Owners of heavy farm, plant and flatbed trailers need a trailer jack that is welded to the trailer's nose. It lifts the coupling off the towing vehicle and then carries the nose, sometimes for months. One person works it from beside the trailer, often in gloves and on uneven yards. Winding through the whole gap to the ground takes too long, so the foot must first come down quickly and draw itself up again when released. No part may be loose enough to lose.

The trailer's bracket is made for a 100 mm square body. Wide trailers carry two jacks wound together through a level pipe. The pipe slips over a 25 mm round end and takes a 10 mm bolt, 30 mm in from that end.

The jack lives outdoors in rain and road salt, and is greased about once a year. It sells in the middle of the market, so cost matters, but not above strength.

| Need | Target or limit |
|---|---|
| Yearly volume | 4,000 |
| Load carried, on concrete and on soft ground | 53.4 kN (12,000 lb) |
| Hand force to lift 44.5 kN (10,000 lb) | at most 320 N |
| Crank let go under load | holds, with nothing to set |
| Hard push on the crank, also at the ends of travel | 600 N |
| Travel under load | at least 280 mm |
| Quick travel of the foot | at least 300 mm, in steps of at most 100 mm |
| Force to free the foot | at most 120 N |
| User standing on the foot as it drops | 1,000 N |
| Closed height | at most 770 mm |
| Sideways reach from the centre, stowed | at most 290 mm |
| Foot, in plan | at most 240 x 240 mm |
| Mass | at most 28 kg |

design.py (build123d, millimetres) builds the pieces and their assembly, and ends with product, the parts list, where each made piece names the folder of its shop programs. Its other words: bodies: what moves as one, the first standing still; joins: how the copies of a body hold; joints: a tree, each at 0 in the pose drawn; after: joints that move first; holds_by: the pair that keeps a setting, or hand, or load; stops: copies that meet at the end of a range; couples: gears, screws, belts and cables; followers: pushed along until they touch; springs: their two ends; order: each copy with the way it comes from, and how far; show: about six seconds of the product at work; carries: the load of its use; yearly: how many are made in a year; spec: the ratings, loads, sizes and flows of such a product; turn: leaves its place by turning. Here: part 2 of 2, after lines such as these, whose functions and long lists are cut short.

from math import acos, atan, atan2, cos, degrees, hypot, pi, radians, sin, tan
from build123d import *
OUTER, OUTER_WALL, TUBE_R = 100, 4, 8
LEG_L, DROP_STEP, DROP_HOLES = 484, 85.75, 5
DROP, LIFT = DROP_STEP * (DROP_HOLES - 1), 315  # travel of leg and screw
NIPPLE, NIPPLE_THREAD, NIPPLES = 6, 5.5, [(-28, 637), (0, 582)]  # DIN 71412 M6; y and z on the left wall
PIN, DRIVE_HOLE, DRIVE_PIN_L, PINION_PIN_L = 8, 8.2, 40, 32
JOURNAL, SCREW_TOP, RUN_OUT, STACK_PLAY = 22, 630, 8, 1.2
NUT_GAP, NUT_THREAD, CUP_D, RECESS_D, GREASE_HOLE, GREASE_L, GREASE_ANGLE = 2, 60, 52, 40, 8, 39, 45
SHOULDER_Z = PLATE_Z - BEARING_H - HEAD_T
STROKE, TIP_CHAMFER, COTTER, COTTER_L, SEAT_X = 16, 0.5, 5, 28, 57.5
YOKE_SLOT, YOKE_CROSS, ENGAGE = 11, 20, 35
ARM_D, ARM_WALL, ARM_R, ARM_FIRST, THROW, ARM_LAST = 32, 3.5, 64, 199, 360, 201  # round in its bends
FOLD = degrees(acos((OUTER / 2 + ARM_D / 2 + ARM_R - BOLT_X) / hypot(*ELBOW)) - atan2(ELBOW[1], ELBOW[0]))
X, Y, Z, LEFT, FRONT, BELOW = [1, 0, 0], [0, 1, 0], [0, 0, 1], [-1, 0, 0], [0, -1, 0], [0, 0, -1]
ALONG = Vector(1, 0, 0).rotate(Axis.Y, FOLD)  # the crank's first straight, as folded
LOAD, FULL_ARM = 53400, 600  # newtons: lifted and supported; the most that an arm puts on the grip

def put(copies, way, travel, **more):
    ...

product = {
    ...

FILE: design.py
    "order": [
        {"put": ["Inner tube-1"]},
        {"group": "housing", "steps": [{"put": ["Plunger housing-1"]}, put("Guide plate-1, Guide plate-2", BELOW, 60)]},
        put("@housing", LEFT, 20), put("Band-1", X, 100),
        {"group": "latch", "steps": [{"put": ["Plunger washer-1"]}, put("Plunger spring-1", LEFT, 30)]},
        put("@latch", BELOW, 60), put("Plunger-1", LEFT, 130), put("Cotter-1", Y, 60),
        {"group": "leg", "steps": [
            {"put": ["Drop leg-1"]}, put("Lock strip-1", BELOW, 420), put("Foot-1", BELOW, 30), put("Stop lug-1, Stop lug-2", Z, 30),
            put("Return spring-1, Return spring-2", Z, 490), put("Lower anchor-1", FRONT, 90)]},
        put("@leg", BELOW, 500, aside={name: [-STROKE, 0, 0] for name in ("Plunger-1", "Cotter-1", "Plunger washer-1")}),
        put("Lock washer-1", Y, 20), put("Stop screw-1", Y, 20),
        {"group": "spindle", "steps": [{"put": ["Lead screw-1"]}, put("Screw head-1", Z, 20), put("Lift nut-1", BELOW, 460), put("Stop collar-1", BELOW, 40), put("Stop pin-1", [1, 1, 0], 40)]},
        # The springs' upper hooks are drawn up out of the tube on two wires, and hung in the nut's eyes before it is lowered
        put("@spindle", Z, 450), put("Nut pin-1", Y, 30), put("Nut pin-2", FRONT, 30),
        put("Bearing shaft race-1, Bearing housing race-1", Z, 70),
        {"group": "outer", "steps": [{"put": ["Outer tube-1"]}, put("Thrust plate-1", Z, 120), put("Plate bush-1", Z, 120)]},
        put("@outer", Z, 550), put("Thrust washer-1", Z, 100),
        {"put": ["Drive pin-1"], "path": [Vector(1, 1, 0).normalized() * ((DRIVE_PIN_L + JOURNAL) / 2 + 0.5), [0, 0, 100]]},
        put("Bevel gear-1", Z, 100), put("Bushing-1", X, 20), put("Bushing-2", LEFT, 20),
        {"put": ["Circlip-1"], "path": [[-20, 0, 0], [0, 0, 70]]}, {"put": ["Circlip-2"], "path": [[20, 0, 0], [0, 0, 70]]},
        put("Pinion-1", Z, 80), put("Spacer-1", Z, 70), put("Cross shaft-1", X, 220), put("Pinion pin-1", Z, 70), put("Port screw-1", Y, 20),
        put("Grease nipple-1, Grease nipple-2", LEFT, 20), put("Cap-1", Z, 30), put("Cap screw-1, Cap screw-2", X, 20), put("Cap screw-3, Cap screw-4", LEFT, 20),
        {"group": "crank", "steps": [{"put": ["Yoke-1"]}, put("Crank arm-1", ALONG, 30), put("Grip-1", ALONG, 110)]},
        put("@crank", X, 70), put("Pivot bolt-1", Y, 75), put("Lock nut-1", FRONT, 25),
    ],
    "show": [
        {"move": {"hook.turn": 90}, "seconds": 0.6}, {"move": {"drop": 2 * DROP_STEP}, "seconds": 1}, {"move": {"hook.turn": 0}, "seconds": 0.4},
        {"move": {"fold": FOLD}, "seconds": 0.6}, {"move": {"engage": ENGAGE}, "seconds": 0.4}, {"move": {"wind": 3600}, "seconds": 4, "steady": True},
    ],
    "carries": [{"on": ["Outer tube-1"], "newtons": LOAD}],
    "spec": {
        "size": [None, None, 700], "grams": 28000,
        "loads": [{"joint": "wind", "newton_metres": FULL_ARM * THROW / 1000}],
        "flows": [{"of": "grease", "in": [-OUTER / 2 - 5, 0, NIPPLES[1][1]], "out": [2 - RECESS_D / 2, 0, SHOULDER_Z - RUN_OUT / 2], "open": {"lift": 0}, "bore": 1.5}],
        "work": [{"drive": "wind", "by": "arm", "out": "lift", "travel": LIFT, "newtons": LOAD}, {"drive": "drop", "by": "foot", "out": "drop", "travel": DROP}],
    },
}
